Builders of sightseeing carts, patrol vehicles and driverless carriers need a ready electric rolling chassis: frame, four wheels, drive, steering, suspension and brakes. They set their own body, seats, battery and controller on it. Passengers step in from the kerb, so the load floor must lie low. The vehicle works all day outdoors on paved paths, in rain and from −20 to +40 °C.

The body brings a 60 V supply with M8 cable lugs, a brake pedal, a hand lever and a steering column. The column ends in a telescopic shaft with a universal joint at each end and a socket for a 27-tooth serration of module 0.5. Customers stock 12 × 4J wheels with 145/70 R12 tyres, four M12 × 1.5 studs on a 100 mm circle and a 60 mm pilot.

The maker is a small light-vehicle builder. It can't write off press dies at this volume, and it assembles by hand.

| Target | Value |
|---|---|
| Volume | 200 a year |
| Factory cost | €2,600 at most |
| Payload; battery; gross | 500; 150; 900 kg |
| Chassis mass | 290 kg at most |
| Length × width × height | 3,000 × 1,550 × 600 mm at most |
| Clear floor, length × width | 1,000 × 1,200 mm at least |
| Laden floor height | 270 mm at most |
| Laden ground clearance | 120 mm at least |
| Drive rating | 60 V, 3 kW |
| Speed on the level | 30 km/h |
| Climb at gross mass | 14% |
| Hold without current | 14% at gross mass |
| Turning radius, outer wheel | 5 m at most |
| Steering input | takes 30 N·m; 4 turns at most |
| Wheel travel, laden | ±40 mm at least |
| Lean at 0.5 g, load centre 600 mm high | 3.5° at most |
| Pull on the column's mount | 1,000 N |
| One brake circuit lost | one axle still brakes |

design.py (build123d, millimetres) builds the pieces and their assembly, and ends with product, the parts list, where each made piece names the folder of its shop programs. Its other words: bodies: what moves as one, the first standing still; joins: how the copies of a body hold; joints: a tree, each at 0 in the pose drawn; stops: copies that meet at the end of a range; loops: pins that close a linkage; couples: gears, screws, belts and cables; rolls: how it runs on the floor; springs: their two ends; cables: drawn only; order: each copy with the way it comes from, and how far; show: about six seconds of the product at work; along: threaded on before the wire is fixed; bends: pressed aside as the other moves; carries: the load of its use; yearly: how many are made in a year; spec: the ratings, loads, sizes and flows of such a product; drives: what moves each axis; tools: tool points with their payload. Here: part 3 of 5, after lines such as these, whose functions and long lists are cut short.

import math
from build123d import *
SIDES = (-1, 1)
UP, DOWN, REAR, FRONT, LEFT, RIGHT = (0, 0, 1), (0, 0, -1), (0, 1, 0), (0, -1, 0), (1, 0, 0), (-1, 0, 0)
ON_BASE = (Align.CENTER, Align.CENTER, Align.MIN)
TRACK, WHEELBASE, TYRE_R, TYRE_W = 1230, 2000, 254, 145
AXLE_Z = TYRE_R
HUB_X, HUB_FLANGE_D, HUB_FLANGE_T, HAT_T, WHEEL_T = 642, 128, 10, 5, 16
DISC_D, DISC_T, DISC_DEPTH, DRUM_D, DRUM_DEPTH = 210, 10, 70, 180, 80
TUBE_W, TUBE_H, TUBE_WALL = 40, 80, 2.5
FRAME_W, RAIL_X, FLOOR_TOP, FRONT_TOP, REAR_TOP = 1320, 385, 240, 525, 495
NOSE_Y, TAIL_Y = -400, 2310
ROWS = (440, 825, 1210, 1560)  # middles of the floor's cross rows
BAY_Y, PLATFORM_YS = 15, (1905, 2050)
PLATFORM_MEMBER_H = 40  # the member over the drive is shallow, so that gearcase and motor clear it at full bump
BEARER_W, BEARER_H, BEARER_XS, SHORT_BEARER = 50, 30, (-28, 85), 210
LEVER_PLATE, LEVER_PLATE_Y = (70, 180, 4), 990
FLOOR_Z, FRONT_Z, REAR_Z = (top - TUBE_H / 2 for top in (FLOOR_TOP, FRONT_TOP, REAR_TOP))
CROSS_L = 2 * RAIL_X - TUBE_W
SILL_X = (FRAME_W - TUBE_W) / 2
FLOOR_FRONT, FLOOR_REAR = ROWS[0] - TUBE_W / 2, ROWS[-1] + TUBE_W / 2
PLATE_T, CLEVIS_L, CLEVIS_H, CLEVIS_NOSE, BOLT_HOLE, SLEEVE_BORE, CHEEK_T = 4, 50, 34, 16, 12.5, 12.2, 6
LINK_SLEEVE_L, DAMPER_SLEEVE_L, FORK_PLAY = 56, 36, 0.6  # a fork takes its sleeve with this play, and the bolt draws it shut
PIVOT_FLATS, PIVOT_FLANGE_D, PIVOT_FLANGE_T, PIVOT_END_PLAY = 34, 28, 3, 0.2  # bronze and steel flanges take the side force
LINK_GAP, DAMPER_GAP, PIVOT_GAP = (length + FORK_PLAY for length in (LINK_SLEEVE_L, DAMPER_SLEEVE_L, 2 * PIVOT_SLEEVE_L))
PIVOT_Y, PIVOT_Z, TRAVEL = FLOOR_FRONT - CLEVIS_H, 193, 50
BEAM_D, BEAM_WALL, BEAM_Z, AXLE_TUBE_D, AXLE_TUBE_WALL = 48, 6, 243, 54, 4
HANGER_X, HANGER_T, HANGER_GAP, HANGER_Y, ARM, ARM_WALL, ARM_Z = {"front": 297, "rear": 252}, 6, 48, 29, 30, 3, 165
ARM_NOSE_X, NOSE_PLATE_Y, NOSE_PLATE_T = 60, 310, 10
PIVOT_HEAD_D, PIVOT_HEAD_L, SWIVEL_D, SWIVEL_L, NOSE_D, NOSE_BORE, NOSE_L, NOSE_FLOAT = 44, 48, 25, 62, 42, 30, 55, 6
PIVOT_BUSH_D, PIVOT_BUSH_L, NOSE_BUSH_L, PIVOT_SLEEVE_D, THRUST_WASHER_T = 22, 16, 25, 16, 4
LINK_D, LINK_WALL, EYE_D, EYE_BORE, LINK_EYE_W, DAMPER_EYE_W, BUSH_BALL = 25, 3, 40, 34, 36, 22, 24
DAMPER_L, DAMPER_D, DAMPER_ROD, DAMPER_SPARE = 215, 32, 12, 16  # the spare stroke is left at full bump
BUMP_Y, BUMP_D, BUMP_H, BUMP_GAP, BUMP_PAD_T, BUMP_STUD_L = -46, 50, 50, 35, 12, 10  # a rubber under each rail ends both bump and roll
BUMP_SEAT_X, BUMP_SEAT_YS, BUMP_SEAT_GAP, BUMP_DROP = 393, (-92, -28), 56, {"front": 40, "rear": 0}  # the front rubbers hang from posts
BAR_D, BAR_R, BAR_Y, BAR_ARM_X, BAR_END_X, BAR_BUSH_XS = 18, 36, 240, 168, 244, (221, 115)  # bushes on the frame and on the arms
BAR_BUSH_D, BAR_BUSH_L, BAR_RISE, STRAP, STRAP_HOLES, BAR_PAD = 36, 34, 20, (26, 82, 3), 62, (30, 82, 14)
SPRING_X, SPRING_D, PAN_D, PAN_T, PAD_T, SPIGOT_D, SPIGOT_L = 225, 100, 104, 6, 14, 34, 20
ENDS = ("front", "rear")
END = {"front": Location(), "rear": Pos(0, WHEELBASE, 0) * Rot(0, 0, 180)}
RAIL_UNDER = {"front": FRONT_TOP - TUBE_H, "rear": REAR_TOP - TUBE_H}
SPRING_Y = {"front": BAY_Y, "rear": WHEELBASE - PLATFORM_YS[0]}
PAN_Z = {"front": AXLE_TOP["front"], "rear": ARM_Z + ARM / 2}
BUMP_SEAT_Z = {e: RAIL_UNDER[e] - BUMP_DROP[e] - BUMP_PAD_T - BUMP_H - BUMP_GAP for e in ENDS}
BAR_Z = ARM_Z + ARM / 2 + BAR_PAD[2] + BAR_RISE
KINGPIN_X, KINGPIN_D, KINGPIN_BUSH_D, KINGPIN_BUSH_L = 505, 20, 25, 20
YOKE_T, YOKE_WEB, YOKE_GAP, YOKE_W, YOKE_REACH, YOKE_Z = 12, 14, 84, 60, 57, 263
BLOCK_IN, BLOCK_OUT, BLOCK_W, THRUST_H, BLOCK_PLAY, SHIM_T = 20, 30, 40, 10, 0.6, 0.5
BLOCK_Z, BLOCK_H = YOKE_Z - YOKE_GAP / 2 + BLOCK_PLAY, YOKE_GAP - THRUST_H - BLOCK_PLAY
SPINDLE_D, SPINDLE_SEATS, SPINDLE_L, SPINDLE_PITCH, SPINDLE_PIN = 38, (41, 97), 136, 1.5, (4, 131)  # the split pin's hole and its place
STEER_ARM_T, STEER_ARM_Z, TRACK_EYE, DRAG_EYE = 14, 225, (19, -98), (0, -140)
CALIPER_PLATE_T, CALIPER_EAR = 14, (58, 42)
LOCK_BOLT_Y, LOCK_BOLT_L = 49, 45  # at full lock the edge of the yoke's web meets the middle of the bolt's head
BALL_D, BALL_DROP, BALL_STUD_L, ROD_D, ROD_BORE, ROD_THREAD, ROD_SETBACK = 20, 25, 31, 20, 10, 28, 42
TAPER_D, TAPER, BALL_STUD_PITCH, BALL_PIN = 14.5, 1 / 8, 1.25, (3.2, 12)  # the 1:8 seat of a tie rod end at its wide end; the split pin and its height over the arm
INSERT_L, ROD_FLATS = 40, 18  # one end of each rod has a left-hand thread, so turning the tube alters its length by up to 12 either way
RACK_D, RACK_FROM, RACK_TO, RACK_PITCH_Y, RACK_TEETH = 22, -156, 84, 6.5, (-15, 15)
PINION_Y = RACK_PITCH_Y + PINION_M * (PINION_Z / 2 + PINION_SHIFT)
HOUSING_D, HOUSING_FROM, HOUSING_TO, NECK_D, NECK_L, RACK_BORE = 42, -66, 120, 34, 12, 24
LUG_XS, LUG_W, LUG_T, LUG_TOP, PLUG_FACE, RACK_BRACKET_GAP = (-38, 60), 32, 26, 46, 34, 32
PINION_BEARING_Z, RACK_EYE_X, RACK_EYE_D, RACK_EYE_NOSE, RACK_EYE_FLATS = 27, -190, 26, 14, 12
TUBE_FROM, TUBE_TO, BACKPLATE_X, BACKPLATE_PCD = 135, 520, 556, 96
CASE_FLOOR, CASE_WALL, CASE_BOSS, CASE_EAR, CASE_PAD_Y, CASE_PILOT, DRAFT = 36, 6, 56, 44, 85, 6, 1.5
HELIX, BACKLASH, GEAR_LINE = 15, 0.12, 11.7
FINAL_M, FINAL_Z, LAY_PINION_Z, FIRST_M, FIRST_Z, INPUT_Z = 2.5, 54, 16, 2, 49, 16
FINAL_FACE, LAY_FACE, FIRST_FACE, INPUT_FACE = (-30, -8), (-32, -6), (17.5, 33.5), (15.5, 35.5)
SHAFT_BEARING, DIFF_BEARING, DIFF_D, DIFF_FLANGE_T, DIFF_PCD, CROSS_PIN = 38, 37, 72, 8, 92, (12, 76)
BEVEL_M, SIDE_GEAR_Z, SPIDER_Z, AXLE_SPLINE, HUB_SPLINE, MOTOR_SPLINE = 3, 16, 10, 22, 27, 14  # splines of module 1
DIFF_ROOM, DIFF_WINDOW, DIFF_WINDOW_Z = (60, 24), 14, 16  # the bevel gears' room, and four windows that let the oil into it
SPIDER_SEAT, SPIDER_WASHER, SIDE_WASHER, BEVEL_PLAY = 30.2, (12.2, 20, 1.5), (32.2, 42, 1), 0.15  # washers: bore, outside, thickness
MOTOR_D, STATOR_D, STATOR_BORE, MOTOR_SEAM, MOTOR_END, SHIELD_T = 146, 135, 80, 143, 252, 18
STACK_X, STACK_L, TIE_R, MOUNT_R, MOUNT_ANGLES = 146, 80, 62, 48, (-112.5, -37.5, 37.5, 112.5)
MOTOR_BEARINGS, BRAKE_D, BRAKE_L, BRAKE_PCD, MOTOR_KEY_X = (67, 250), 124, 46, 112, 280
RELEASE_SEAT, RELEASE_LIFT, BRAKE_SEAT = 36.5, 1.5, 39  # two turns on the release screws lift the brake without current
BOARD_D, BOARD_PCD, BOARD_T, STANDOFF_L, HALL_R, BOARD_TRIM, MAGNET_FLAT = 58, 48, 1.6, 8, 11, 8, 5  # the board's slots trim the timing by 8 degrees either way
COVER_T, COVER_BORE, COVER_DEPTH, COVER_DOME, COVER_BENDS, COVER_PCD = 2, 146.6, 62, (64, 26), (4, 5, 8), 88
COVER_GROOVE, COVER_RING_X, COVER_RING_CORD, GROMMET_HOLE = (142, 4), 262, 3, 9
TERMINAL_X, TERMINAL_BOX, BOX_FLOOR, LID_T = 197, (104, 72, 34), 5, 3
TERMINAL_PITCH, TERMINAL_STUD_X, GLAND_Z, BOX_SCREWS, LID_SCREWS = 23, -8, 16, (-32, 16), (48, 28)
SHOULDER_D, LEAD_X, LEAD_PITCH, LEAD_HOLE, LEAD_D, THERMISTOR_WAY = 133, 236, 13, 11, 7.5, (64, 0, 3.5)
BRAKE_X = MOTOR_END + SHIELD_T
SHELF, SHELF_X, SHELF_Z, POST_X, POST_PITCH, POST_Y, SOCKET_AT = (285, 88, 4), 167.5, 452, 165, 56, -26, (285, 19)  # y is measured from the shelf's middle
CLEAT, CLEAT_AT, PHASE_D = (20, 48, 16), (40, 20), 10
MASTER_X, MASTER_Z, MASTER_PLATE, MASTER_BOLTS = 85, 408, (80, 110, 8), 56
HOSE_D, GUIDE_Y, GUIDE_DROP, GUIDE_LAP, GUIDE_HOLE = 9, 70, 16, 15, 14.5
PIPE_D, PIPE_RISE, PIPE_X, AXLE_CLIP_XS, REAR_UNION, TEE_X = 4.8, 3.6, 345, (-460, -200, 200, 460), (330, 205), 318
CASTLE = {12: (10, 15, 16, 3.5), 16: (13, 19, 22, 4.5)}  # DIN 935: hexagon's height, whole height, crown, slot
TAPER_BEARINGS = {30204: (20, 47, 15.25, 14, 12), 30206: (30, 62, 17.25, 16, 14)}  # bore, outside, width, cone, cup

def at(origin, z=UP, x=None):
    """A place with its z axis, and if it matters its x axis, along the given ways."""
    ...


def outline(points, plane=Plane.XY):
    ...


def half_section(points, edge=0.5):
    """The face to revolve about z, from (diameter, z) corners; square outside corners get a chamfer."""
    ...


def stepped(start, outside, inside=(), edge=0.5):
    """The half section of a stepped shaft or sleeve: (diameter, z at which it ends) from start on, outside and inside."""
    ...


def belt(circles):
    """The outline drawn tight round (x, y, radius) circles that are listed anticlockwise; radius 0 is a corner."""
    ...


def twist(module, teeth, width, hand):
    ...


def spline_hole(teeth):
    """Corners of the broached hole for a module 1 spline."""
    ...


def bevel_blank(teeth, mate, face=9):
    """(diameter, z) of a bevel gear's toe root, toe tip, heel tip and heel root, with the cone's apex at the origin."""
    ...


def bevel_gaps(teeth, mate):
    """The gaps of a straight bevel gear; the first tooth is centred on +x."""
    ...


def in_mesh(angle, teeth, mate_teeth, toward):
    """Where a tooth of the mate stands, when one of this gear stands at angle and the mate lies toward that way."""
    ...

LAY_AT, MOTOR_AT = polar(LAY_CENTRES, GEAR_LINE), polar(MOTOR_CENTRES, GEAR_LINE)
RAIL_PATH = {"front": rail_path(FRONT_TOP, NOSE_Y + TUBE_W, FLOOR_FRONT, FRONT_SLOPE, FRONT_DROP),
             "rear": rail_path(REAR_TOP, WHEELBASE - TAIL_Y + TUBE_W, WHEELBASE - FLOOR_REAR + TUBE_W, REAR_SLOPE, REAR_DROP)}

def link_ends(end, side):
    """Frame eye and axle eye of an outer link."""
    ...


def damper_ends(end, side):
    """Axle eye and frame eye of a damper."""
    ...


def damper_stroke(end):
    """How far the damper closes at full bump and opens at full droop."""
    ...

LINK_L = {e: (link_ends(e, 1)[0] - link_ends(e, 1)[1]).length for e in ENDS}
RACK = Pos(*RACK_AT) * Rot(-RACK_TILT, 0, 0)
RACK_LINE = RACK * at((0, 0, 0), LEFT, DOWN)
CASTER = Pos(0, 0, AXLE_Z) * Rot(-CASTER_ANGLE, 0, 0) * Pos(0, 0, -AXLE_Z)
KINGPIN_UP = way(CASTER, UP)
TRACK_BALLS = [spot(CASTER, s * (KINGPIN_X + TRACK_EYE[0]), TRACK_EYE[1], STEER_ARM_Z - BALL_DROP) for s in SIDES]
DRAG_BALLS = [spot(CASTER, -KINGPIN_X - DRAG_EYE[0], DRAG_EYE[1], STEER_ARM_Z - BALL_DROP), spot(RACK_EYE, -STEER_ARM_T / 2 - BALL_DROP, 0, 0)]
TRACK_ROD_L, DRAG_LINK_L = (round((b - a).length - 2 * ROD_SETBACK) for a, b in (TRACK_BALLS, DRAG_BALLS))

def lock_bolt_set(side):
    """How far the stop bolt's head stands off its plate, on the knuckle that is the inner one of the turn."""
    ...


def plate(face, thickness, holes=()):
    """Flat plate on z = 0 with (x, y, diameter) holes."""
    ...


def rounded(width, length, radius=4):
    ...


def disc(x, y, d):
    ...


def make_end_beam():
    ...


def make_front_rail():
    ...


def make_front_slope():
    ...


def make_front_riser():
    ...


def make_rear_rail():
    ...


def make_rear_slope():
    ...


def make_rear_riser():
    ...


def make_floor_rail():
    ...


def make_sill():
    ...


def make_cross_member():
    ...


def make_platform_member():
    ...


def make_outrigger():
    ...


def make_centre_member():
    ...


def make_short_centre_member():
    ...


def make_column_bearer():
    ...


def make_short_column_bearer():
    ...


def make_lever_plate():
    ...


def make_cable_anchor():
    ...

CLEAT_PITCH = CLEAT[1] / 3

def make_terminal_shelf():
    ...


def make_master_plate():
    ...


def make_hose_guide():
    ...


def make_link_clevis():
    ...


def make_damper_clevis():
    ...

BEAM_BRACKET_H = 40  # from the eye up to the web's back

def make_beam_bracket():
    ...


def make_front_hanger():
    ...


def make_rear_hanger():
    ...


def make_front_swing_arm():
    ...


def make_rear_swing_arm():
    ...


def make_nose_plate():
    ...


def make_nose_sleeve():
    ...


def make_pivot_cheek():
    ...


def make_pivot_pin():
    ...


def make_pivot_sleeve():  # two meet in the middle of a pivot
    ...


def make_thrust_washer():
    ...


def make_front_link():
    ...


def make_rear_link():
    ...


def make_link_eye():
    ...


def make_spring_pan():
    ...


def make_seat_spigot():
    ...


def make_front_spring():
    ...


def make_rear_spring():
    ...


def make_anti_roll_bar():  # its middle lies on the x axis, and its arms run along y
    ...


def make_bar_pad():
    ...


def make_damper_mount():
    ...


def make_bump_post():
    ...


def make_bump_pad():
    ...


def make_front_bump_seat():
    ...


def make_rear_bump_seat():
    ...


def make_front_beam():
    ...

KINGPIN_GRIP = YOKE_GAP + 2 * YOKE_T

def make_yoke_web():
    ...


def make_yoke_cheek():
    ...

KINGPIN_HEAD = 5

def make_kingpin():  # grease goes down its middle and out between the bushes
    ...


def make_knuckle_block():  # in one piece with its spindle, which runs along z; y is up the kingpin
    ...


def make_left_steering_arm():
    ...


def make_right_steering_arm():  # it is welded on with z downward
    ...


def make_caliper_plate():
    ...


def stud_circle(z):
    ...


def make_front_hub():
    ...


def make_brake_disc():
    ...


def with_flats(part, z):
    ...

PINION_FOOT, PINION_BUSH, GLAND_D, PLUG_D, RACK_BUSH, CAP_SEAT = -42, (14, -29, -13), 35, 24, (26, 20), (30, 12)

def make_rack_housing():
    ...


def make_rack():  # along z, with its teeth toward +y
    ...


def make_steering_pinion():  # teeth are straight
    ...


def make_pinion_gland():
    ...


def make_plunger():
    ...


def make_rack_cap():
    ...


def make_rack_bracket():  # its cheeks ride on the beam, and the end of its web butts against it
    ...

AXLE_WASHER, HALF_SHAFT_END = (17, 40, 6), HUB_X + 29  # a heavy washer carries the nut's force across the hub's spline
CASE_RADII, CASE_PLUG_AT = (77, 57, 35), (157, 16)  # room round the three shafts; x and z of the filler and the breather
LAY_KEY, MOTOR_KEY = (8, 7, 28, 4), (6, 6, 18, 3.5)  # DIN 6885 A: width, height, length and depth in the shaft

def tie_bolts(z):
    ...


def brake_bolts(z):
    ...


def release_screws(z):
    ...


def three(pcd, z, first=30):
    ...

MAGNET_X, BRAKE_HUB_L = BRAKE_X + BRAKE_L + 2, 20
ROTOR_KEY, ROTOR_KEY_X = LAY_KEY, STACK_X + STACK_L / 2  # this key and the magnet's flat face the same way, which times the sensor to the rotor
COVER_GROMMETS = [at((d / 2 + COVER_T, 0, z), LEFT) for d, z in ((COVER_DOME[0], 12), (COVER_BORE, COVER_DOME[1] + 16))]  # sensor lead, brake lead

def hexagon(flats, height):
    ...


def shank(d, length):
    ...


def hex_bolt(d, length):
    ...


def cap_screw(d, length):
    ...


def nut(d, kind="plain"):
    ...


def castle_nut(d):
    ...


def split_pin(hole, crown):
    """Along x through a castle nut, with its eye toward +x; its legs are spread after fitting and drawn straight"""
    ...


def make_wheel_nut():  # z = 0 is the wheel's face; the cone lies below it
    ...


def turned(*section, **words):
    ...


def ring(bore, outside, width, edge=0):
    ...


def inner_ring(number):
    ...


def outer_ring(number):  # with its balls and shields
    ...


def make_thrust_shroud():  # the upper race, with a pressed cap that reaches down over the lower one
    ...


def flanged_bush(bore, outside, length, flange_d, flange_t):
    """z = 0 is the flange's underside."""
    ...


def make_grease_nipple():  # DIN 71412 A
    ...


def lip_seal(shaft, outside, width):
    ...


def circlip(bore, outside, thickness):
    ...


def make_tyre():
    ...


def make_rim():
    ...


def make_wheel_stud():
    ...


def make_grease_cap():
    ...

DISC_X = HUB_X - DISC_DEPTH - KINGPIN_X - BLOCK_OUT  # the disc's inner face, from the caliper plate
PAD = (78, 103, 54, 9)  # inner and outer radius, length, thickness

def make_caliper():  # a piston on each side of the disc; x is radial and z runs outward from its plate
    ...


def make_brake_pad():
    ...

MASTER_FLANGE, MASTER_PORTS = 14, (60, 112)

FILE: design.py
def make_master_cylinder():  # z runs rearward from its flange, y up
    with BuildPart() as master:
        extrude(belt([(-MASTER_BOLTS / 2, 0, 10), (0, 0, 20), (MASTER_BOLTS / 2, 0, 10), (0, 0, 20)]), MASTER_FLANGE, dir=UP)
        revolve(stepped(-50, [(8, -22), (25, 0), (32, 130)], edge=1), Axis.Z)
        with Locations(*[at((0, 10, z), REAR) for z in (50, 100)]):
            Cylinder(8, 20, align=ON_BASE)
        extrude(at((0, 28, 75), REAR) * rounded(44, 84, 12), 36, dir=REAR)
        with Locations(at((0, 64, 75), REAR)):
            Cylinder(17, 10, align=ON_BASE)
        with Locations(at((0, 0, MASTER_PORTS[0]), LEFT), at((0, 0, MASTER_PORTS[0]), RIGHT), at((0, 0, MASTER_PORTS[1]), RIGHT)):
            Cylinder(7, 24, align=ON_BASE)
        with Locations(*[(s * MASTER_BOLTS / 2, 0, MASTER_FLANGE) for s in SIDES]):
            Hole(4, MASTER_FLANGE)
    return master.part


UNION_STEM, UNION_L, TEE_Z, TEE_PORT = 18, 24, 12, 18  # the M14 x 1.5 stem goes through a hose guide; the pipe ports are M10 x 1


def make_brake_union():  # the bulkhead end of a hose; the pipe goes into its stem
    with BuildPart() as union:
        add(hexagon(19, 8))
        revolve(shank(14, UNION_STEM), Axis.Z)
        revolve(stepped(8, [(13, UNION_L)]), Axis.Z)
    return union.part


def make_brake_tee():
    with BuildPart() as tee:
        add(hexagon(19, TEE_Z + 8))
        revolve(shank(14, UNION_STEM), Axis.Z)
        with Locations(*[at((0, 0, TEE_Z), port) for port in (LEFT, REAR, FRONT)]):
            Cylinder(6.5, TEE_PORT, align=ON_BASE)
    return tee.part


def make_pipe_clip():  # the pipe runs along x
    t = PIPE_RISE - PIPE_D / 2
    with BuildPart() as clip:
        with BuildSketch(Plane.YZ):
            with Locations((0, PIPE_RISE)):
                Circle(PIPE_RISE)
                Circle(PIPE_D / 2, mode=Mode.SUBTRACT)
            Rectangle(12, t - 0.1, align=(Align.CENTER, Align.MIN))
        extrude(amount=5, both=True)
    return clip.part


# ---------------------------------------------------------------- bought: suspension and steering

def ball_bush(width):
    with BuildPart() as bush:
        revolve(half_section([(EYE_BORE, -width / 2), (EYE_BORE, width / 2), (19 + 0.3 * width, width / 2), (21, 5), (21, -5), (19 + 0.3 * width, -width / 2)], 0), Axis.Z)
        Sphere(BUSH_BALL / 2 + 0.03, mode=Mode.SUBTRACT)
    return bush.part


def bush_sleeve(length):
    with BuildPart() as sleeve:
        revolve(stepped(-length / 2, [(18, length / 2)]), Axis.Z)
        Sphere(BUSH_BALL / 2)
        Cylinder(SLEEVE_BORE / 2, length, mode=Mode.SUBTRACT)
    return sleeve.part


def make_bump_stop():
    with BuildPart() as rubber:
        revolve(half_section([(0, 0), (BUMP_D, 0), (BUMP_D, 6), (26, BUMP_H - 4), (18, BUMP_H), (0, BUMP_H)], 0), Axis.Z)
        revolve(shank(8, BUMP_STUD_L), Axis.Z)
    return rubber.part


def bush_outline(radius):
    """The D of a bar's bush, across x."""
    sides = Wire.make_polygon([(-radius, BAR_RISE), (-radius, 0), (radius, 0), (radius, BAR_RISE)], close=False)
    return Plane.YZ * Face(Wire([*sides.edges(), Edge.make_three_point_arc((radius, BAR_RISE), (0, BAR_RISE + radius), (-radius, BAR_RISE))]))


def make_bar_bush():  # the bar runs along x; its lips lie on both sides of the strap
    lip = (BAR_BUSH_L - STRAP[0]) / 2
    with BuildPart() as bush:
        extrude(bush_outline(BAR_BUSH_D / 2), BAR_BUSH_L / 2, both=True)
        for x in (-BAR_BUSH_L / 2, BAR_BUSH_L / 2 - lip):
            extrude(Pos(x, 0, 0) * bush_outline(BAR_BUSH_D / 2 + STRAP[2] + 2), lip, dir=LEFT)
        with Locations(at((0, 0, BAR_RISE), LEFT)):
            Cylinder(BAR_D / 2, BAR_BUSH_L, mode=Mode.SUBTRACT)
    return bush.part


def make_bar_strap():
    width, length, t = STRAP
    with BuildPart() as strap:
        extrude(rounded(width, length), t, dir=UP)
        extrude(bush_outline(BAR_BUSH_D / 2 + t), width / 2, both=True)
        extrude(bush_outline(BAR_BUSH_D / 2), width, both=True, mode=Mode.SUBTRACT)
        with Locations(*[(0, s * STRAP_HOLES / 2, t) for s in SIDES]):
            Hole(4.5)
    return strap.part


def damper_top(end):
    """Height of the damper's tube above its own eye."""
    return DAMPER_L - 22 - DAMPER_SPARE - damper_stroke(end)[0]


def damper_tube(end):
    top = damper_top(end)
    with BuildPart() as tube:
        revolve(stepped(15, [(16, 26), (DAMPER_D, top)], [(0, 30), (DAMPER_D - 4, top - 8), (DAMPER_ROD + 0.1, top)]), Axis.Z)
        Cylinder(EYE_D / 2, DAMPER_EYE_W, rotation=(0, 90, 0))
        Cylinder(EYE_BORE / 2, DAMPER_D, rotation=(0, 90, 0), mode=Mode.SUBTRACT)
    return tube.part


def damper_rod(end):
    piston = damper_top(end) - 8 - damper_stroke(end)[1]
    with BuildPart() as rod:
        revolve(stepped(piston - 8, [(DAMPER_D - 4.1, piston), (DAMPER_ROD, DAMPER_L - 22), (20, DAMPER_L - 16)], edge=0), Axis.Z)
        with Locations((0, 0, DAMPER_L)):
            Cylinder(EYE_D / 2, DAMPER_EYE_W, rotation=(0, 90, 0))
            Cylinder(EYE_BORE / 2, DAMPER_D, rotation=(0, 90, 0), mode=Mode.SUBTRACT)
    return rod.part


def make_spring_pad():
    ribs = [(PAN_D, 0), (PAN_D + 2, 3), (PAN_D, 7), (PAN_D - 3, 8), (PAN_D, 9), (PAN_D + 2, 12), (PAN_D, PAD_T)]
    cone = [(75, PAD_T), (73, PAD_T + 16), (58, PAD_T + 36), (18, PAD_T + 38), (14, PAD_T + 42), (0, PAD_T + 42)]
    with BuildPart() as pad:
        revolve(half_section(ribs + cone + [(0, SPIGOT_L + 8), (SPIGOT_D - 1, SPIGOT_L + 8), (SPIGOT_D - 1, 6), (SPIGOT_D + 12, 0)], 0), Axis.Z)
    return pad.part


def make_rod_end():  # its shank points along +x
    with BuildPart() as end:
        revolve(half_section([(0, -14), (21, -14), (27, -10), (27, 7), (24, 7), (24, 11), (19.5, 11), (16.5, 5), (0, 5)], 0), Axis.Z)
        with Locations(at((0, 0, 0), LEFT)):
            add(Solid.revolve(stepped(11, [(14, ROD_SETBACK - 12), (12, ROD_SETBACK + 22)]), 360, Axis.Z))
        Sphere(BALL_D / 2 + 0.03, mode=Mode.SUBTRACT)
    return end.part


def make_ball_stud():  # it seats on its taper; the collar only carries the boot and stays clear of the arm
    (pin, pin_z), top, end = BALL_PIN, BALL_DROP + STEER_ARM_T, BALL_DROP + BALL_STUD_L

    def taper(z):
        return TAPER_D - TAPER * (z - BALL_DROP), z

    with BuildPart() as stud:
        Sphere(BALL_D / 2)
        neck = [(0, 4), (13, 4), (13, BALL_DROP - 4), (20, BALL_DROP - 4), (20, BALL_DROP - 2)]
        revolve(half_section(neck + [taper(BALL_DROP - 2), taper(top - 1), (12, top - 1), (12, end), (0, end)]), Axis.Z)
        with Locations((0, 0, top + pin_z)):
            Cylinder(pin / 2, BALL_D, rotation=(0, 90, 0), mode=Mode.SUBTRACT)
    return stud.part


def make_rod_insert():  # its spigot centres it in the tube for welding
    return with_flats(turned(-8, [(ROD_BORE - 0.2, 0), (ROD_D, INSERT_L)], [(0, INSERT_L - ROD_THREAD - 4), (12, INSERT_L)]), INSERT_L / 2)


def make_ball_boot():
    with BuildPart() as boot:
        revolve(half_section([(24, 7), (27, 7), (30, 9), (30, 11), (26, 13), (28, 15), (26, 18), (20, 19.5), (18, 19.5), (24, 11)], 0), Axis.Z)
    return boot.part


BELLOWS_D, BELLOWS_FOLDS, BELLOWS_X = 58, 9, RACK_EYE_X + RACK_EYE_FLATS + 1


def make_bellows():
    """The folds are 107 long as drawn, 37 and 182 at the two locks; they close up at 27 and are taut at 195."""
    start, end = 8, HOUSING_FROM + 4 - BELLOWS_X
    step = (end - start) / BELLOWS_FOLDS
    folds = [(d, start + (k + f) * step) for k in range(BELLOWS_FOLDS) for d, f in ((BELLOWS_D, 0.35), (BELLOWS_D, 0.65), (42, 1))][:-1]
    outside = [(RACK_EYE_D + 4, 0), (RACK_EYE_D + 4, start), *folds, (NECK_D + 4, end), (NECK_D + 4, end + 8)]
    inside = [(RACK_EYE_D, 0), (RACK_EYE_D, start + 1), *[(d - 3, z + (0.9, -0.9, 0)[k % 3]) for k, (d, z) in enumerate(folds)], (NECK_D, end - 1), (NECK_D, end + 8)]
    with BuildPart() as bellows:
        revolve(half_section(outside + inside[::-1], 0), Axis.Z)
    return bellows.part


# ---------------------------------------------------------------- bought: differential gears, motor and connections

def make_cross_pin():
    d, length = CROSS_PIN
    with BuildPart() as pin:
        Cylinder(d / 2, length + d - 0.1)
        fillet(pin.edges().filter_by(GeomType.CIRCLE), d / 2 - 0.01)
    return pin.part


def make_side_gear():
    cone, back = bevel_blank(SIDE_GEAR_Z, SPIDER_Z), DIFF_ROOM[1] - SIDE_WASHER[2] - BEVEL_PLAY
    with BuildPart() as gear:
        revolve(half_section([(0, cone[0][1]), *cone, (cone[3][0] - 3, back), (31.9, back), (31.9, 33), (0, 33)], 0), Axis.Z)
        add(bevel_gaps(SIDE_GEAR_Z, SPIDER_Z), mode=Mode.SUBTRACT)
        extrude(outline(spline_hole(AXLE_SPLINE)), 40, dir=UP, mode=Mode.SUBTRACT)
    return gear.part


def make_spider_gear():
    cone, back = bevel_blank(SPIDER_Z, SIDE_GEAR_Z), SPIDER_SEAT - SPIDER_WASHER[2] - BEVEL_PLAY
    with BuildPart() as gear:
        revolve(half_section([(12.1, cone[0][1]), *cone, (SPIDER_WASHER[1] - 0.5, back), (12.1, back)], 0), Axis.Z)
        add(bevel_gaps(SPIDER_Z, SIDE_GEAR_Z), mode=Mode.SUBTRACT)
    return gear.part


def make_motor_stator():
    with BuildPart() as stator:
        revolve(stepped(-22, [(112, 0), (STATOR_D, STACK_L), (112, STACK_L + 22)], [(STATOR_BORE + 6, 0), (STATOR_BORE, STACK_L), (STATOR_BORE + 6, STACK_L + 22)], 1), Axis.Z)
        with Locations(*tie_bolts(STACK_L)):
            Hole(3.5)
    return stator.part


def make_motor_rotor():  # its keyway lies under a north pole
    with BuildPart() as rotor:
        add(ring(26, STATOR_BORE - 1.2, STACK_L, 0.5))
        Box(13 + 3.3, ROTOR_KEY[0], STACK_L, align=(Align.MIN, Align.CENTER, Align.MIN), mode=Mode.SUBTRACT)
    return rotor.part


def make_sensor_magnet():  # the flat in its bore lies under a north pole
    with BuildPart() as magnet:
        add(ring(12.05, 28, 5, 0.3))
        with Locations((MAGNET_FLAT + 0.03, 0, 0)):
            Box(4, 9, 5, align=(Align.MIN, Align.CENTER, Align.MIN))
    return magnet.part


def make_brake_body():  # coil and springs inside, on three spacers
    with BuildPart() as body:
        revolve(stepped(18.3, [(BRAKE_D, BRAKE_L)], [(34, BRAKE_L)], 1), Axis.Z)
        with Locations(*brake_bolts(4)):
            Cylinder(4.5, 15, align=ON_BASE)
        for points, seat in ((brake_bolts(BRAKE_L), BRAKE_SEAT), (release_screws(BRAKE_L), RELEASE_SEAT)):
            with Locations(*points):
                CounterBoreHole(3.3, 7, BRAKE_L - seat)
        with Locations(*three(COVER_PCD, BRAKE_L)):
            Hole(2, 10)
        with Locations(*three(BOARD_PCD, BRAKE_L)):
            Hole(1.5, 10)
    return body.part


def brake_plate(thickness, hole, tapped_at=()):
    return plate(disc(0, 0, BRAKE_D), thickness, [(0, 0, 46)] + [(x, y, hole) for x, y, _ in brake_bolts(0)] + [(x, y, 6) for x, y, _ in tapped_at])


def make_brake_hub():
    with BuildPart() as hub:
        extrude(outline(spline_hole(30)), BRAKE_HUB_L, dir=UP)
        Cylinder(9, 60, mode=Mode.SUBTRACT)
        Box(11.8, MOTOR_KEY[0], 60, align=(Align.MIN, Align.CENTER, Align.CENTER), mode=Mode.SUBTRACT)
    return hub.part


def make_friction_disc():
    return plate(disc(0, 0, 100) - outline(spline_hole(30)), 7.9)


def terminal_stud():
    with BuildPart() as stud:
        add(hexagon(13, 9))
        Cylinder(4, 22, align=ON_BASE)
    return stud.part


def make_power_block():
    """Three M8 studs with their nuts on an insulating base."""
    with BuildPart() as block:
        extrude(rounded(150, 32), 15, dir=UP)
        with Locations(*[(k * POST_PITCH, 0, 15) for k in (-1, 0, 1)]):
            add(terminal_stud())
        with Locations(*[(s * POST_PITCH / 2, 0, 15) for s in SIDES]):
            Hole(3.25)
    return block.part


def lid_screws(z):
    return [(s * LID_SCREWS[0], t * LID_SCREWS[1], z) for s in SIDES for t in SIDES]


BOX_GLANDS = [at((-TERMINAL_BOX[0] / 2, k * TERMINAL_PITCH, GLAND_Z), RIGHT) for k in (-1, 0, 1)]
SPOUTS = [(LEAD_X - TERMINAL_X, k * LEAD_PITCH) for k in (-1, 0, 1)]


def make_terminal_box():  # it saddles the motor; three spouts line the housing's holes and bring the winding's leads up to the studs
    length, width, height = TERMINAL_BOX
    with BuildPart() as box:
        extrude(Pos(0, 0, -8) * rounded(length, width), height + 8, dir=UP)
        extrude(Pos(0, 0, BOX_FLOOR) * rounded(length - 16, width - 8), height, dir=UP, mode=Mode.SUBTRACT)
        with Locations(at((0, 0, -MOTOR_D / 2), LEFT)):
            Cylinder(MOTOR_D / 2, length, mode=Mode.SUBTRACT)
        with Locations(*[(x, y, -9) for x, y in SPOUTS]):
            Cylinder(LEAD_HOLE / 2 - 0.15, 9 + BOX_FLOOR, align=ON_BASE)
            Cylinder(LEAD_D / 2 + 0.25, 9 + BOX_FLOOR, align=ON_BASE, mode=Mode.SUBTRACT)
        with Locations(*[(TERMINAL_STUD_X, k * TERMINAL_PITCH, BOX_FLOOR) for k in (-1, 0, 1)]):
            add(terminal_stud())
        with Locations(*BOX_GLANDS):
            Hole(8, 9)
        with Locations(*[(x, 0, BOX_FLOOR) for x in BOX_SCREWS]):
            Hole(2.25)
        with Locations(*lid_screws(height)):
            Hole(2, 9)
    return box.part


def make_terminal_lid():
    return plate(rounded(*TERMINAL_BOX[:2]), LID_T, [(x, y, 4.5) for x, y, _ in lid_screws(0)])


def make_cable_gland():
    with BuildPart() as gland:
        add(hexagon(19, 3.5))
        revolve(half_section([(0, -8), (16, -8), (16, 0), (15.2, 0), (15.2, 5.5), (21.2, 5.5), (21.2, 19), (15.2, 25), (0, 25)], 0), Axis.Z)
        Cylinder(PHASE_D / 2, 60, mode=Mode.SUBTRACT)
    return gland.part


def make_cable_cleat():  # its two halves are drawn as one
    with BuildPart() as cleat:
        Box(*CLEAT, align=ON_BASE)
        with Locations(*[at((0, k * CLEAT_PITCH, CLEAT[2] / 2), LEFT) for k in (-1, 0, 1)]):
            Cylinder(PHASE_D / 2, CLEAT[0], mode=Mode.SUBTRACT)
        with Locations(*[(0, s * CLEAT_PITCH / 2, CLEAT[2]) for s in SIDES]):
            Hole(2.25)
    return cleat.part


SOCKET_TAIL = 14


def make_signal_socket():  # it goes in from below, so it comes away with the motor's leads
    with BuildPart() as socket:
        revolve(stepped(-SOCKET_TAIL, [(22, -3), (27, 0), (20, 18)], [(0, 8), (15, 18)]), Axis.Z)
    return socket.part


def make_socket_nut():
    return hexagon(26, 5) - Cylinder(10, 12)


def grommet(bore):  # without a bore it is a blanking plug
    return turned(-COVER_T - 1.5, [(GROMMET_HOLE + 1.6, -COVER_T), (GROMMET_HOLE, 0), (GROMMET_HOLE + 4, 2)], [(bore, 2)], edge=0)


# ---------------------------------------------------------------- places

CORNERS = [(e, s) for e in ENDS for s in SIDES]
AXLE_Y = {"front": 0, "rear": WHEELBASE}


def at_corners(place, ends=ENDS):
    """place(end, side) is drawn from the axle toward the floor; copies come right side first, front before rear."""
    return [END[e] * place(e, s if e == "front" else -s) for e in ends for s in SIDES]


def along(a, b, up=UP):
    """x runs from a toward b."""
    x = (Vector(b) - Vector(a)).normalized()
    return at(a, Vector(up) - x * x.dot(Vector(up)), x)


def rail_places(end, k):
    (y0, z0), (y1, z1) = RAIL_PATH[end][k:k + 2]
    return at_corners(lambda e, s: along((s * RAIL_X, y0, z0), (s * RAIL_X, y1, z1), (0, 1, 1)), [end])


def lengthwise(x, y, z):
    return at((x, y, z), UP, REAR)


def wheel_line(end, x):
    """On the axle's line at x on both sides, with z outward and y up."""
    return [at((s * x, AXLE_Y[end], AXLE_Z), (s, 0, 0), (0, s, 0)) for s in SIDES]


def all_wheels(x):
    return wheel_line("front", x) + wheel_line("rear", x)


def knuckles(outward, y, z, axis=UP):
    """axis is given for the left side."""
    return [CASTER * at((s * (KINGPIN_X + outward), y, z), (s * axis[0], axis[1], axis[2]), None if axis[0] else (s, 0, 0)) for s in SIDES]


def across(eyes, offset):
    """On the bolt through each eye, at offset toward its head; z points at the head."""
    return [eye * Pos(0, 0, offset) for eye in eyes]


def nuts_of(eyes, offset):
    return [eye * Pos(0, 0, -offset) * Rot(180, 0, 0) for eye in eyes]


def eye_at(point, outboard):
    """z points at the bolt's head."""
    return at(point, (1 if (point.X > 0) == outboard else -1, 0, 0))


def link_place(e, s):
    a, b = link_ends(e, s)
    return along(a, b, LEFT)


def damper_place(e, s):
    a, b = damper_ends(e, s)
    return at(a, b - a)


def rod_ends(balls):
    return [along(a, b, KINGPIN_UP) for a, b in (balls, balls[::-1])]


def rod_place(balls, length, offset=0):
    """Places on a rod's two ends with z pointing out of it."""
    middle, line = (balls[0] + balls[1]) / 2, (balls[1] - balls[0]).normalized()
    return [at(middle + line * s * (length / 2 + offset), line * s, FRONT) for s in SIDES]


LINKS, DAMPERS = at_corners(link_place), at_corners(damper_place)
LINK_EYES = [p for k in (0, 1) for p in at_corners(lambda e, s: eye_at(link_ends(e, s)[k], k == 1 and e == "rear"))]  # four on the frame, four on the axles
DAMPER_EYES = [p for k in (1, 0) for p in at_corners(lambda e, s: eye_at(damper_ends(e, s)[k], k == 1))]  # the upper bolts turn their heads to the tyres
LINK_RINGS = LINKS + [p * Pos(LINK_L[e], 0, 0) for p, (e, _) in zip(LINKS, CORNERS)]
DAMPER_RINGS = [p * Pos(0, 0, z) * Rot(0, 90, 0) for z in (DAMPER_L, 0) for p in DAMPERS]
HANGERS = at_corners(lambda e, s: at((s * HANGER_X[e], HANGER_Y, ARM_Z - ARM / 2 - 4), FRONT))
SWING_ARMS = at_corners(lambda e, s: along((s * HANGER_X[e], HANGER_Y, ARM_Z), (s * ARM_NOSE_X, NOSE_PLATE_Y, ARM_Z), (0, 0, s)))

PIVOTS = [END[e] * at((0, PIVOT_Y, PIVOT_Z), FRONT) for e in ENDS]
PIVOT_EYES = [p * Rot(0, 90, 0) for p in PIVOTS]
PANS = at_corners(lambda e, s: at((s * SPRING_X, SPRING_Y[e], RAIL_UNDER[e]), DOWN)) + at_corners(lambda e, s: at((s * SPRING_X, SPRING_Y[e], PAN_Z[e])))
SPRINGS = [p * Pos(0, 0, PAN_T + PAD_T) for p in PANS[4:]]
BUMPS = at_corners(lambda e, s: at((s * RAIL_X, BUMP_Y, RAIL_UNDER[e] - BUMP_DROP[e]), DOWN))
BUMP_SEATS = at_corners(lambda e, s: at((s * BUMP_SEAT_X, 0, BUMP_SEAT_Z[e]), DOWN, RIGHT))
BARS = [END[e] * at((0, BAR_Y, BAR_Z), (0, BAR_Z - PIVOT_Z, PIVOT_Y - BAR_Y)) for e in ENDS]
BAR_BUSHES = at_corners(lambda e, s: at((s * BAR_BUSH_XS[0], PIVOT_Y + BAR_RISE, PIVOT_Z), FRONT)) + at_corners(lambda e, s: at((s * BAR_BUSH_XS[1], BAR_Y, BAR_Z - BAR_RISE)))
NOSES = [p * Pos(0, 0, PIVOT_HEAD_L / 2 + NOSE_FLOAT) for p in PIVOTS]
ROD_ENDS = rod_ends(TRACK_BALLS) + rod_ends(DRAG_BALLS)
ROD_NUTS = rod_place(TRACK_BALLS, TRACK_ROD_L) + rod_place(DRAG_BALLS, DRAG_LINK_L)
BALLS = [at(b, KINGPIN_UP, FRONT) for b in TRACK_BALLS + DRAG_BALLS]
CALIPERS = knuckles(BLOCK_OUT, 0, AXLE_Z, LEFT)
PINION = RACK * Pos(0, PINION_Y, 0)
PLUNGER = RACK * at((0, 0, 0), FRONT)
BANJO = at((0, WHEELBASE, AXLE_Z), REAR)
GEARS = at((0, WHEELBASE, AXLE_Z), LEFT, REAR)
LAY, MOTOR = GEARS * Pos(*LAY_AT), GEARS * Pos(*MOTOR_AT)
BACKPLATES = wheel_line("rear", BACKPLATE_X)
MOTOR_TERMINALS = MOTOR * at((0, MOTOR_D / 2, TERMINAL_X), REAR, UP)
SHELF_Y = TAIL_Y - TUBE_W - SHELF[1] / 2
SHELF_TOP = Pos(0, SHELF_Y, SHELF_Z + SHELF[2])
POSTS, CLEAT_PLACE = SHELF_TOP * Pos(POST_X, POST_Y), SHELF_TOP * Pos(*CLEAT_AT)
LEVER_PLATE_AT = Pos(-(TUBE_W + LEVER_PLATE[0]) / 2, LEVER_PLATE_Y, FLOOR_TOP - 2 * LEVER_PLATE[2])
ANCHOR_AT = LEVER_PLATE_AT * at((0, 2 * PLATE_T - LEVER_PLATE[1] / 2, LEVER_PLATE[2]), FRONT)
MASTER = at((MASTER_X, BAY_Y + TUBE_W / 2, MASTER_Z), REAR, RIGHT)
GUIDES = [*[at((s * CROSS_L / 2, GUIDE_Y, RAIL_UNDER["front"] - GUIDE_DROP), (-s, 0, 0), DOWN) for s in SIDES],  # both front rails, the floor's last row and the rear axle
          at((REAR_UNION[0], FLOOR_REAR + GUIDE_DROP + GUIDE_LAP, REAR_UNION[1]), DOWN, REAR), at((TEE_X, WHEELBASE - AXLE_TUBE_D / 2 - GUIDE_DROP - GUIDE_LAP, AXLE_Z + PLATE_T / 2), DOWN, FRONT)]
UNIONS = [p * Rot(180, 0, 0) for p in GUIDES]
CLIPS = [at((CROSS_L / 2, 250, FRONT_Z), RIGHT, REAR), at((CROSS_L / 2, FLOOR_FRONT - TUBE_H / 2, 300), RIGHT, DOWN),  # down the left rail, under the floor and along the rear axle
         *[at((PIPE_X, y, FLOOR_TOP - TUBE_H), DOWN, REAR) for y in ROWS], *[at((x, WHEELBASE - AXLE_TUBE_D / 2, AXLE_Z), FRONT) for x in AXLE_CLIP_XS]]
OIL_HOLES = [GEARS * at((CASE_PLUG_AT[0], CASE_PAD_Y - 1, -s * CASE_PLUG_AT[1]), REAR) for s in SIDES]  # filler, breather
COVER = MOTOR * Pos(0, 0, BRAKE_X + BRAKE_L + COVER_DOME[1]) * Rot(180, 0, 0)
GROMMETS = [COVER * p for p in COVER_GROMMETS]
GLANDS = [MOTOR_TERMINALS * p for p in BOX_GLANDS]

# Each gear is turned until its teeth, in the middle of its face, lie in the gaps of the one before
LAY_TURN = in_mesh(twist(FINAL_M, FINAL_Z, (FINAL_FACE[1] - FINAL_FACE[0]) / 2, 1), FINAL_Z, LAY_PINION_Z, GEAR_LINE) - twist(FINAL_M, LAY_PINION_Z, (LAY_FACE[1] - LAY_FACE[0]) / 2, -1)
ROTOR_TURN = in_mesh(LAY_TURN + twist(FIRST_M, FIRST_Z, (FIRST_FACE[1] - FIRST_FACE[0]) / 2, -1), FIRST_Z, INPUT_Z, GEAR_LINE) - twist(FIRST_M, INPUT_Z, (INPUT_FACE[1] - INPUT_FACE[0]) / 2, 1)
LAYSHAFT, ROTOR = LAY * Rot(0, 0, LAY_TURN), MOTOR * Rot(0, 0, ROTOR_TURN)


def both_ways(place, z):
    return [place * Rot(0, 180, 0) * Pos(0, 0, z), place * Pos(0, 0, z)]


def on(place, *points):
    return [place * Pos(*(p if isinstance(p, tuple) else (0, 0, p))) for p in points]


def each(places, *points):
    return [q for p in places for q in on(p, *points)]


def flipped(places):
    return [p * Rot(180, 0, 0) for p in places]


def copies(piece, places):
    return [place * piece for place in places]


SPINDLES = wheel_line("front", KINGPIN_X + BLOCK_OUT)
KNUCKLES = [CASTER * p for p in SPINDLES]
KINGPINS = knuckles(0, 0, YOKE_Z + KINGPIN_GRIP / 2, DOWN)
HUB_WASHER_Z = SPINDLE_SEATS[1] + TAPER_BEARINGS[30204][2]
TAPER_SEATS = {30206: each(SPINDLES, SPINDLE_SEATS[0]), 30204: flipped(each(SPINDLES, HUB_WASHER_Z))}
SPIDERS = [GEARS * at((0, 0, 0), (0, s, 0), UP) for s in SIDES]
THRUST_Z = BLOCK_Z + BLOCK_H

if __name__ == "__main__":
    assembly = Compound(children=[
        *copies(make_cross_member(), [Pos(-CROSS_L / 2, y, z) for y, z in [(y, FLOOR_Z) for y in ROWS] + [(BAY_Y, FRONT_Z), (PLATFORM_YS[0], REAR_Z)]]),  # Cross member
        Pos(-CROSS_L / 2, PLATFORM_YS[1], REAR_TOP - PLATFORM_MEMBER_H / 2) * make_platform_member(),  # Platform member
        *copies(make_floor_rail(), [lengthwise(s * RAIL_X, FLOOR_FRONT, FLOOR_Z) for s in SIDES]),  # Floor rail
        *copies(make_sill(), [lengthwise(s * SILL_X, FLOOR_FRONT, FLOOR_Z) for s in SIDES]),  # Sill
        *copies(make_outrigger(), [at((s * (RAIL_X + TUBE_W / 2), y, FLOOR_Z), UP, (s, 0, 0)) for s in SIDES for y in ROWS]),  # Outrigger
        *copies(make_centre_member(), [lengthwise(0, y + TUBE_W / 2, FLOOR_Z) for y in ROWS[:2]]),  # Centre member
        lengthwise(0, ROWS[2] + TUBE_W / 2, FLOOR_Z) * make_short_centre_member(),  # Short centre member
        *copies(make_front_rail(), rail_places("front", 0)),  # Front rail
        *copies(make_front_slope(), rail_places("front", 1)),  # Front slope
        *copies(make_front_riser(), rail_places("front", 2)),  # Front riser
        *copies(make_rear_rail(), rail_places("rear", 0)),  # Rear rail
        *copies(make_rear_slope(), rail_places("rear", 1)),  # Rear slope
        *copies(make_rear_riser(), rail_places("rear", 2)),  # Rear riser
        *copies(make_end_beam(), [Pos(-FRAME_W / 2, NOSE_Y + TUBE_W / 2, FRONT_Z), Pos(-FRAME_W / 2, TAIL_Y - TUBE_W / 2, REAR_Z)]),  # End beam
        at((BEARER_XS[0], BAY_Y - TUBE_W / 2, FRONT_TOP - BEARER_H / 2), UP, FRONT) * make_column_bearer(),  # Column bearer
        at((BEARER_XS[1], BAY_Y - TUBE_W / 2, FRONT_TOP - BEARER_H / 2), UP, FRONT) * make_short_column_bearer(),  # Short column bearer
        LEVER_PLATE_AT * make_lever_plate(),  # Lever plate
        ANCHOR_AT * make_cable_anchor(),  # Cable anchor
        Pos(SHELF_X, SHELF_Y, SHELF_Z) * make_terminal_shelf(),  # Terminal shelf
        MASTER * make_master_plate(),  # Master plate
        *copies(make_hose_guide(), GUIDES),  # Hose guide
        *copies(make_brake_union(), UNIONS[:3]),  # Brake union
        UNIONS[3] * make_brake_tee(),  # Brake tee
        *copies(nut(14, "thin"), each(GUIDES, PLATE_T)),  # Union nut
        *copies(make_pipe_clip(), CLIPS),  # Pipe clip
        *copies(make_pivot_cheek(), [END[e] * at((s * PIVOT_GAP / 2, PIVOT_Y, PIVOT_Z), (s, 0, 0), FRONT) for e in ENDS for s in SIDES]),  # Pivot cheek
        *copies(make_link_clevis(), at_corners(lambda e, s: at(link_ends(e, s)[0] + Vector(0, CLEVIS_H, 0), FRONT)) + at_corners(lambda e, s: at(link_ends(e, s)[1] + Vector(0, 0, CLEVIS_H), DOWN), ["rear"])),  # Link clevis
        *copies(make_damper_mount(), at_corners(lambda e, s: at((s * CROSS_L / 2, damper_ends(e, s)[1].Y, RAIL_UNDER[e] + BEARER_H / 2), UP, (-s, 0, 0)), ["front"])),  # Damper mount
        *copies(make_damper_clevis(), at_corners(lambda e, s: at(damper_ends(e, s)[1] + Vector(0, 0, CLEVIS_H), DOWN)) + at_corners(lambda e, s: at(damper_ends(e, s)[0] - Vector(0, 0, CLEVIS_H)))),  # Damper clevis
        *copies(make_spring_pan(), PANS),  # Spring pan
        *copies(make_seat_spigot(), each(PANS, PAN_T)),  # Seat spigot
        *copies(make_spring_pad(), each(PANS, PAN_T)),  # Spring pad
        *copies(make_front_spring(), SPRINGS[:2]),  # Front spring
        *copies(make_rear_spring(), SPRINGS[2:]),  # Rear spring
        *copies(make_front_hanger(), HANGERS[:2]),  # Front hanger
        *copies(make_rear_hanger(), HANGERS[2:]),  # Rear hanger
        *copies(make_front_swing_arm(), SWING_ARMS[:2]),  # Front swing arm
        *copies(make_rear_swing_arm(), SWING_ARMS[2:]),  # Rear swing arm
        *copies(make_nose_plate(), each(PIVOTS, PIVOT_Y - NOSE_PLATE_Y - NOSE_PLATE_T)),  # Nose plate
        *copies(make_nose_sleeve(), NOSES),  # Nose sleeve
        *copies(ring(SWIVEL_D, NOSE_BORE, NOSE_BUSH_L, 0.5), each(NOSES, 0, NOSE_L - NOSE_BUSH_L)),  # Nose bush
        *copies(make_pivot_pin(), PIVOTS),  # Pivot pin
        *copies(flanged_bush(PIVOT_SLEEVE_D, PIVOT_BUSH_D, PIVOT_BUSH_L, PIVOT_FLANGE_D, PIVOT_FLANGE_T), [q for p in PIVOT_EYES for q in both_ways(p, PIVOT_FLATS / 2)]),  # Pivot bush
        *copies(make_pivot_sleeve(), [q for p in PIVOT_EYES for q in both_ways(p, 0)]),  # Pivot sleeve
        *copies(make_thrust_washer(), each(PIVOTS, PIVOT_HEAD_L / 2 + SWIVEL_L)),  # Thrust washer
        *copies(make_front_link(), LINKS[:2]),  # Front link
        *copies(make_rear_link(), LINKS[2:]),  # Rear link
        *copies(make_link_eye(), LINK_RINGS),  # Link eye
        *copies(ball_bush(LINK_EYE_W), LINK_RINGS),  # Link bush
        *copies(bush_sleeve(LINK_SLEEVE_L), LINK_EYES),  # Link bush sleeve
        *copies(damper_tube("front"), DAMPERS[:2]),  # Front damper tube
        *copies(damper_rod("front"), DAMPERS[:2]),  # Front damper rod
        *copies(damper_tube("rear"), DAMPERS[2:]),  # Rear damper tube
        *copies(damper_rod("rear"), DAMPERS[2:]),  # Rear damper rod
        *copies(make_bump_post(), [p * Rot(0, 90, 0) for p in BUMPS[:2]]),  # Bump post
        *copies(make_bump_pad(), BUMPS),  # Bump pad
        *copies(make_bump_stop(), each(BUMPS, BUMP_PAD_T)),  # Bump stop
        *copies(make_front_bump_seat(), BUMP_SEATS[:2]),  # Front bump seat
        *copies(make_rear_bump_seat(), BUMP_SEATS[2:]),  # Rear bump seat
        *copies(make_anti_roll_bar(), BARS),  # Anti-roll bar
        *copies(make_bar_pad(), each(BAR_BUSHES, -BAR_PAD[2])),  # Bar pad
        *copies(make_bar_bush(), BAR_BUSHES),  # Bar bush
        *copies(make_bar_strap(), BAR_BUSHES),  # Bar strap
        *copies(cap_screw(8, 16), each(BAR_BUSHES, *[(0, s * STRAP_HOLES / 2, STRAP[2]) for s in SIDES])),  # Strap screw
        *copies(ball_bush(DAMPER_EYE_W), DAMPER_RINGS),  # Damper bush
        *copies(bush_sleeve(DAMPER_SLEEVE_L), DAMPER_EYES),  # Damper bush sleeve
        *copies(hex_bolt(12, 80), across(LINK_EYES, LINK_GAP / 2 + PLATE_T) + across(PIVOT_EYES, PIVOT_GAP / 2 + CHEEK_T)),  # Link bolt
        *copies(hex_bolt(12, 60), across(DAMPER_EYES, DAMPER_GAP / 2 + PLATE_T)),  # Damper bolt
        *copies(nut(12, "lock"), nuts_of(LINK_EYES, LINK_GAP / 2 + PLATE_T) + nuts_of(PIVOT_EYES, PIVOT_GAP / 2 + CHEEK_T) + nuts_of(DAMPER_EYES, DAMPER_GAP / 2 + PLATE_T)),  # Lock nut M12
        at((YOKE_REACH - KINGPIN_X, 0, BEAM_Z), LEFT) * make_front_beam(),  # Front beam
        *copies(make_beam_bracket(), at_corners(lambda e, s: at(link_ends(e, s)[1] + Vector(0, 0, BEAM_BRACKET_H), DOWN, RIGHT), ["front"])),  # Beam bracket
        *copies(make_yoke_web(), knuckles(-YOKE_REACH, 0, YOKE_Z, LEFT)),  # Yoke web
        *copies(make_yoke_cheek(), each(knuckles(0, 0, YOKE_Z), -KINGPIN_GRIP / 2, YOKE_GAP / 2)),  # Yoke cheek
        *copies(make_kingpin(), KINGPINS),  # Kingpin
        *copies(make_grease_nipple(), flipped(each(KINGPINS, -KINGPIN_HEAD)) + [p * at((0, NOSE_D / 2, NOSE_L / 2), REAR) for p in NOSES] + [p * at((0, PIVOT_HEAD_D / 2, 0), REAR) for p in PIVOTS]),  # Grease nipple
        *copies(ring(KINGPIN_D, 28, SHIM_T), knuckles(0, 0, BLOCK_Z - BLOCK_PLAY)),  # Kingpin shim
        *copies(circlip(19, 23.4, 1.2), knuckles(0, 0, YOKE_Z - KINGPIN_GRIP / 2 - 0.55, DOWN)),  # Kingpin circlip
        *copies(turned(-12, [(5, 0)]), each(knuckles(KINGPIN_D / 2 - 0.02 + 12, 0, YOKE_Z, LEFT), *[(0, s * (YOKE_GAP + YOKE_T) / 2, 0) for s in SIDES])),  # Kingpin set screw
        *copies(make_knuckle_block(), KNUCKLES),  # Knuckle block
        *copies(ring(KINGPIN_D, KINGPIN_BUSH_D, KINGPIN_BUSH_L, 0.5), each(knuckles(0, 0, BLOCK_Z), 0, BLOCK_H - KINGPIN_BUSH_L)),  # Kingpin bush
        *copies(ring(21, 35, THRUST_H / 2 - 0.02, 0.3), knuckles(0, 0, THRUST_Z)),  # Thrust bearing lower race
        *copies(make_thrust_shroud(), knuckles(0, 0, THRUST_Z + THRUST_H, DOWN)),  # Thrust bearing upper race
        CASTER * at((-KINGPIN_X, 0, STEER_ARM_Z + STEER_ARM_T), DOWN, RIGHT) * make_right_steering_arm(),  # Right steering arm
        CASTER * Pos(KINGPIN_X, 0, STEER_ARM_Z) * make_left_steering_arm(),  # Left steering arm
        *copies(make_caliper_plate(), each(CALIPERS, -CALIPER_PLATE_T)),  # Caliper plate
        *copies(hex_bolt(10, LOCK_BOLT_L), flipped([p * Pos(LOCK_BOLT_Y, 0, -CALIPER_PLATE_T - lock_bolt_set(s)) for p, s in zip(CALIPERS, SIDES)])),  # Lock stop bolt
        *copies(nut(10, "thin"), flipped(each(CALIPERS, (LOCK_BOLT_Y, 0, -CALIPER_PLATE_T)))),  # Lock stop nut
        *copies(make_caliper(), CALIPERS),  # Caliper
        *copies(make_brake_pad(), each(CALIPERS, DISC_X - PAD[3], DISC_X + DISC_T + 0.15)),  # Brake pad
        *copies(hex_bolt(8, 25), flipped(each(CALIPERS, *[(CALIPER_EAR[0], s * CALIPER_EAR[1], -CALIPER_PLATE_T) for s in SIDES]))),  # Caliper bolt
        *copies(make_front_hub(), wheel_line("front", HUB_X)),  # Front hub
        *copies(lip_seal(SPINDLE_D, 62, 7), each(SPINDLES, SPINDLE_SEATS[0] - 10)),  # Hub seal
        *copies(make_grease_cap(), wheel_line("front", HUB_X + 20)),  # Grease cap
        *copies(make_brake_disc(), wheel_line("front", HUB_X)),  # Brake disc
        *copies(ring(17, 30, 3), each(SPINDLES, HUB_WASHER_Z)),  # Hub washer
        *copies(ring(*AXLE_WASHER), wheel_line("rear", HUB_X)),  # Axle washer
        *copies(castle_nut(16), each(KNUCKLES, HUB_WASHER_Z + 3)),  # Spindle nut
        *copies(split_pin(SPINDLE_PIN[0], CASTLE[16][2]), each(KNUCKLES, SPINDLE_PIN[1])),  # Spindle split pin
        *copies(nut(16, "lock"), wheel_line("rear", HUB_X + AXLE_WASHER[2]) + each(PIVOTS, PIVOT_HEAD_L / 2 + SWIVEL_L + THRUST_WASHER_T)),  # Lock nut M16
        *copies(make_wheel_stud(), each(all_wheels(HUB_X), *stud_circle(0))),  # Wheel stud
        *copies(make_wheel_nut(), each(all_wheels(HUB_X), *stud_circle(HAT_T + WHEEL_T))),  # Wheel nut
        *copies(make_rim(), all_wheels(TRACK / 2)),  # Rim
        *copies(make_tyre(), all_wheels(TRACK / 2)),  # Tyre
        *copies(make_rack_bracket(), on(RACK, *[(x, 0, LUG_TOP) for x in LUG_XS])),  # Rack bracket
        *copies(hex_bolt(10, 20), on(RACK, *[(x, 0, LUG_TOP + PLATE_T) for x in LUG_XS])),  # Rack bolt
        RACK * make_rack_housing(),  # Rack housing
        RACK_LINE * make_rack(),  # Rack
        RACK_LINE * Pos(0, 0, HOUSING_FROM) * ring(RACK_D, *RACK_BUSH, 0.5),  # Rack bush
        RACK_LINE * Pos(0, 0, HOUSING_TO) * make_rack_cap(),  # Rack cap
        RACK_LINE * Pos(0, 0, BELLOWS_X) * make_bellows(),  # Bellows
        RACK_LINE * Pos(0, 0, BELLOWS_X + 1) * ring(RACK_EYE_D + 4, RACK_EYE_D + 5.2, 6),  # Small bellows clip
        RACK_LINE * Pos(0, 0, HOUSING_FROM + 5) * ring(NECK_D + 4, NECK_D + 5.2, 6),  # Large bellows clip
        PINION * make_steering_pinion(),  # Steering pinion
        PINION * Pos(0, 0, PINION_BUSH[1]) * ring(10, PINION_BUSH[0], PINION_BUSH[2] - PINION_BUSH[1], 0.3),  # Pinion bush
        PINION * Pos(0, 0, PINION_BEARING_Z) * inner_ring(6002),  # Bearing 6002 inner
        PINION * Pos(0, 0, PINION_BEARING_Z) * outer_ring(6002),  # Bearing 6002 outer
        PINION * Pos(0, 0, PINION_BEARING_Z + 9.05) * circlip(14.3, 19, 1),  # Pinion circlip
        PINION * Pos(0, 0, PINION_BEARING_Z + 9) * make_pinion_gland(),  # Pinion gland
        PINION * Pos(0, 0, PINION_BEARING_Z + 18) * Rot(180, 0, 0) * lip_seal(15, 26, 7),  # Pinion seal
        PLUNGER * make_plunger(),  # Plunger
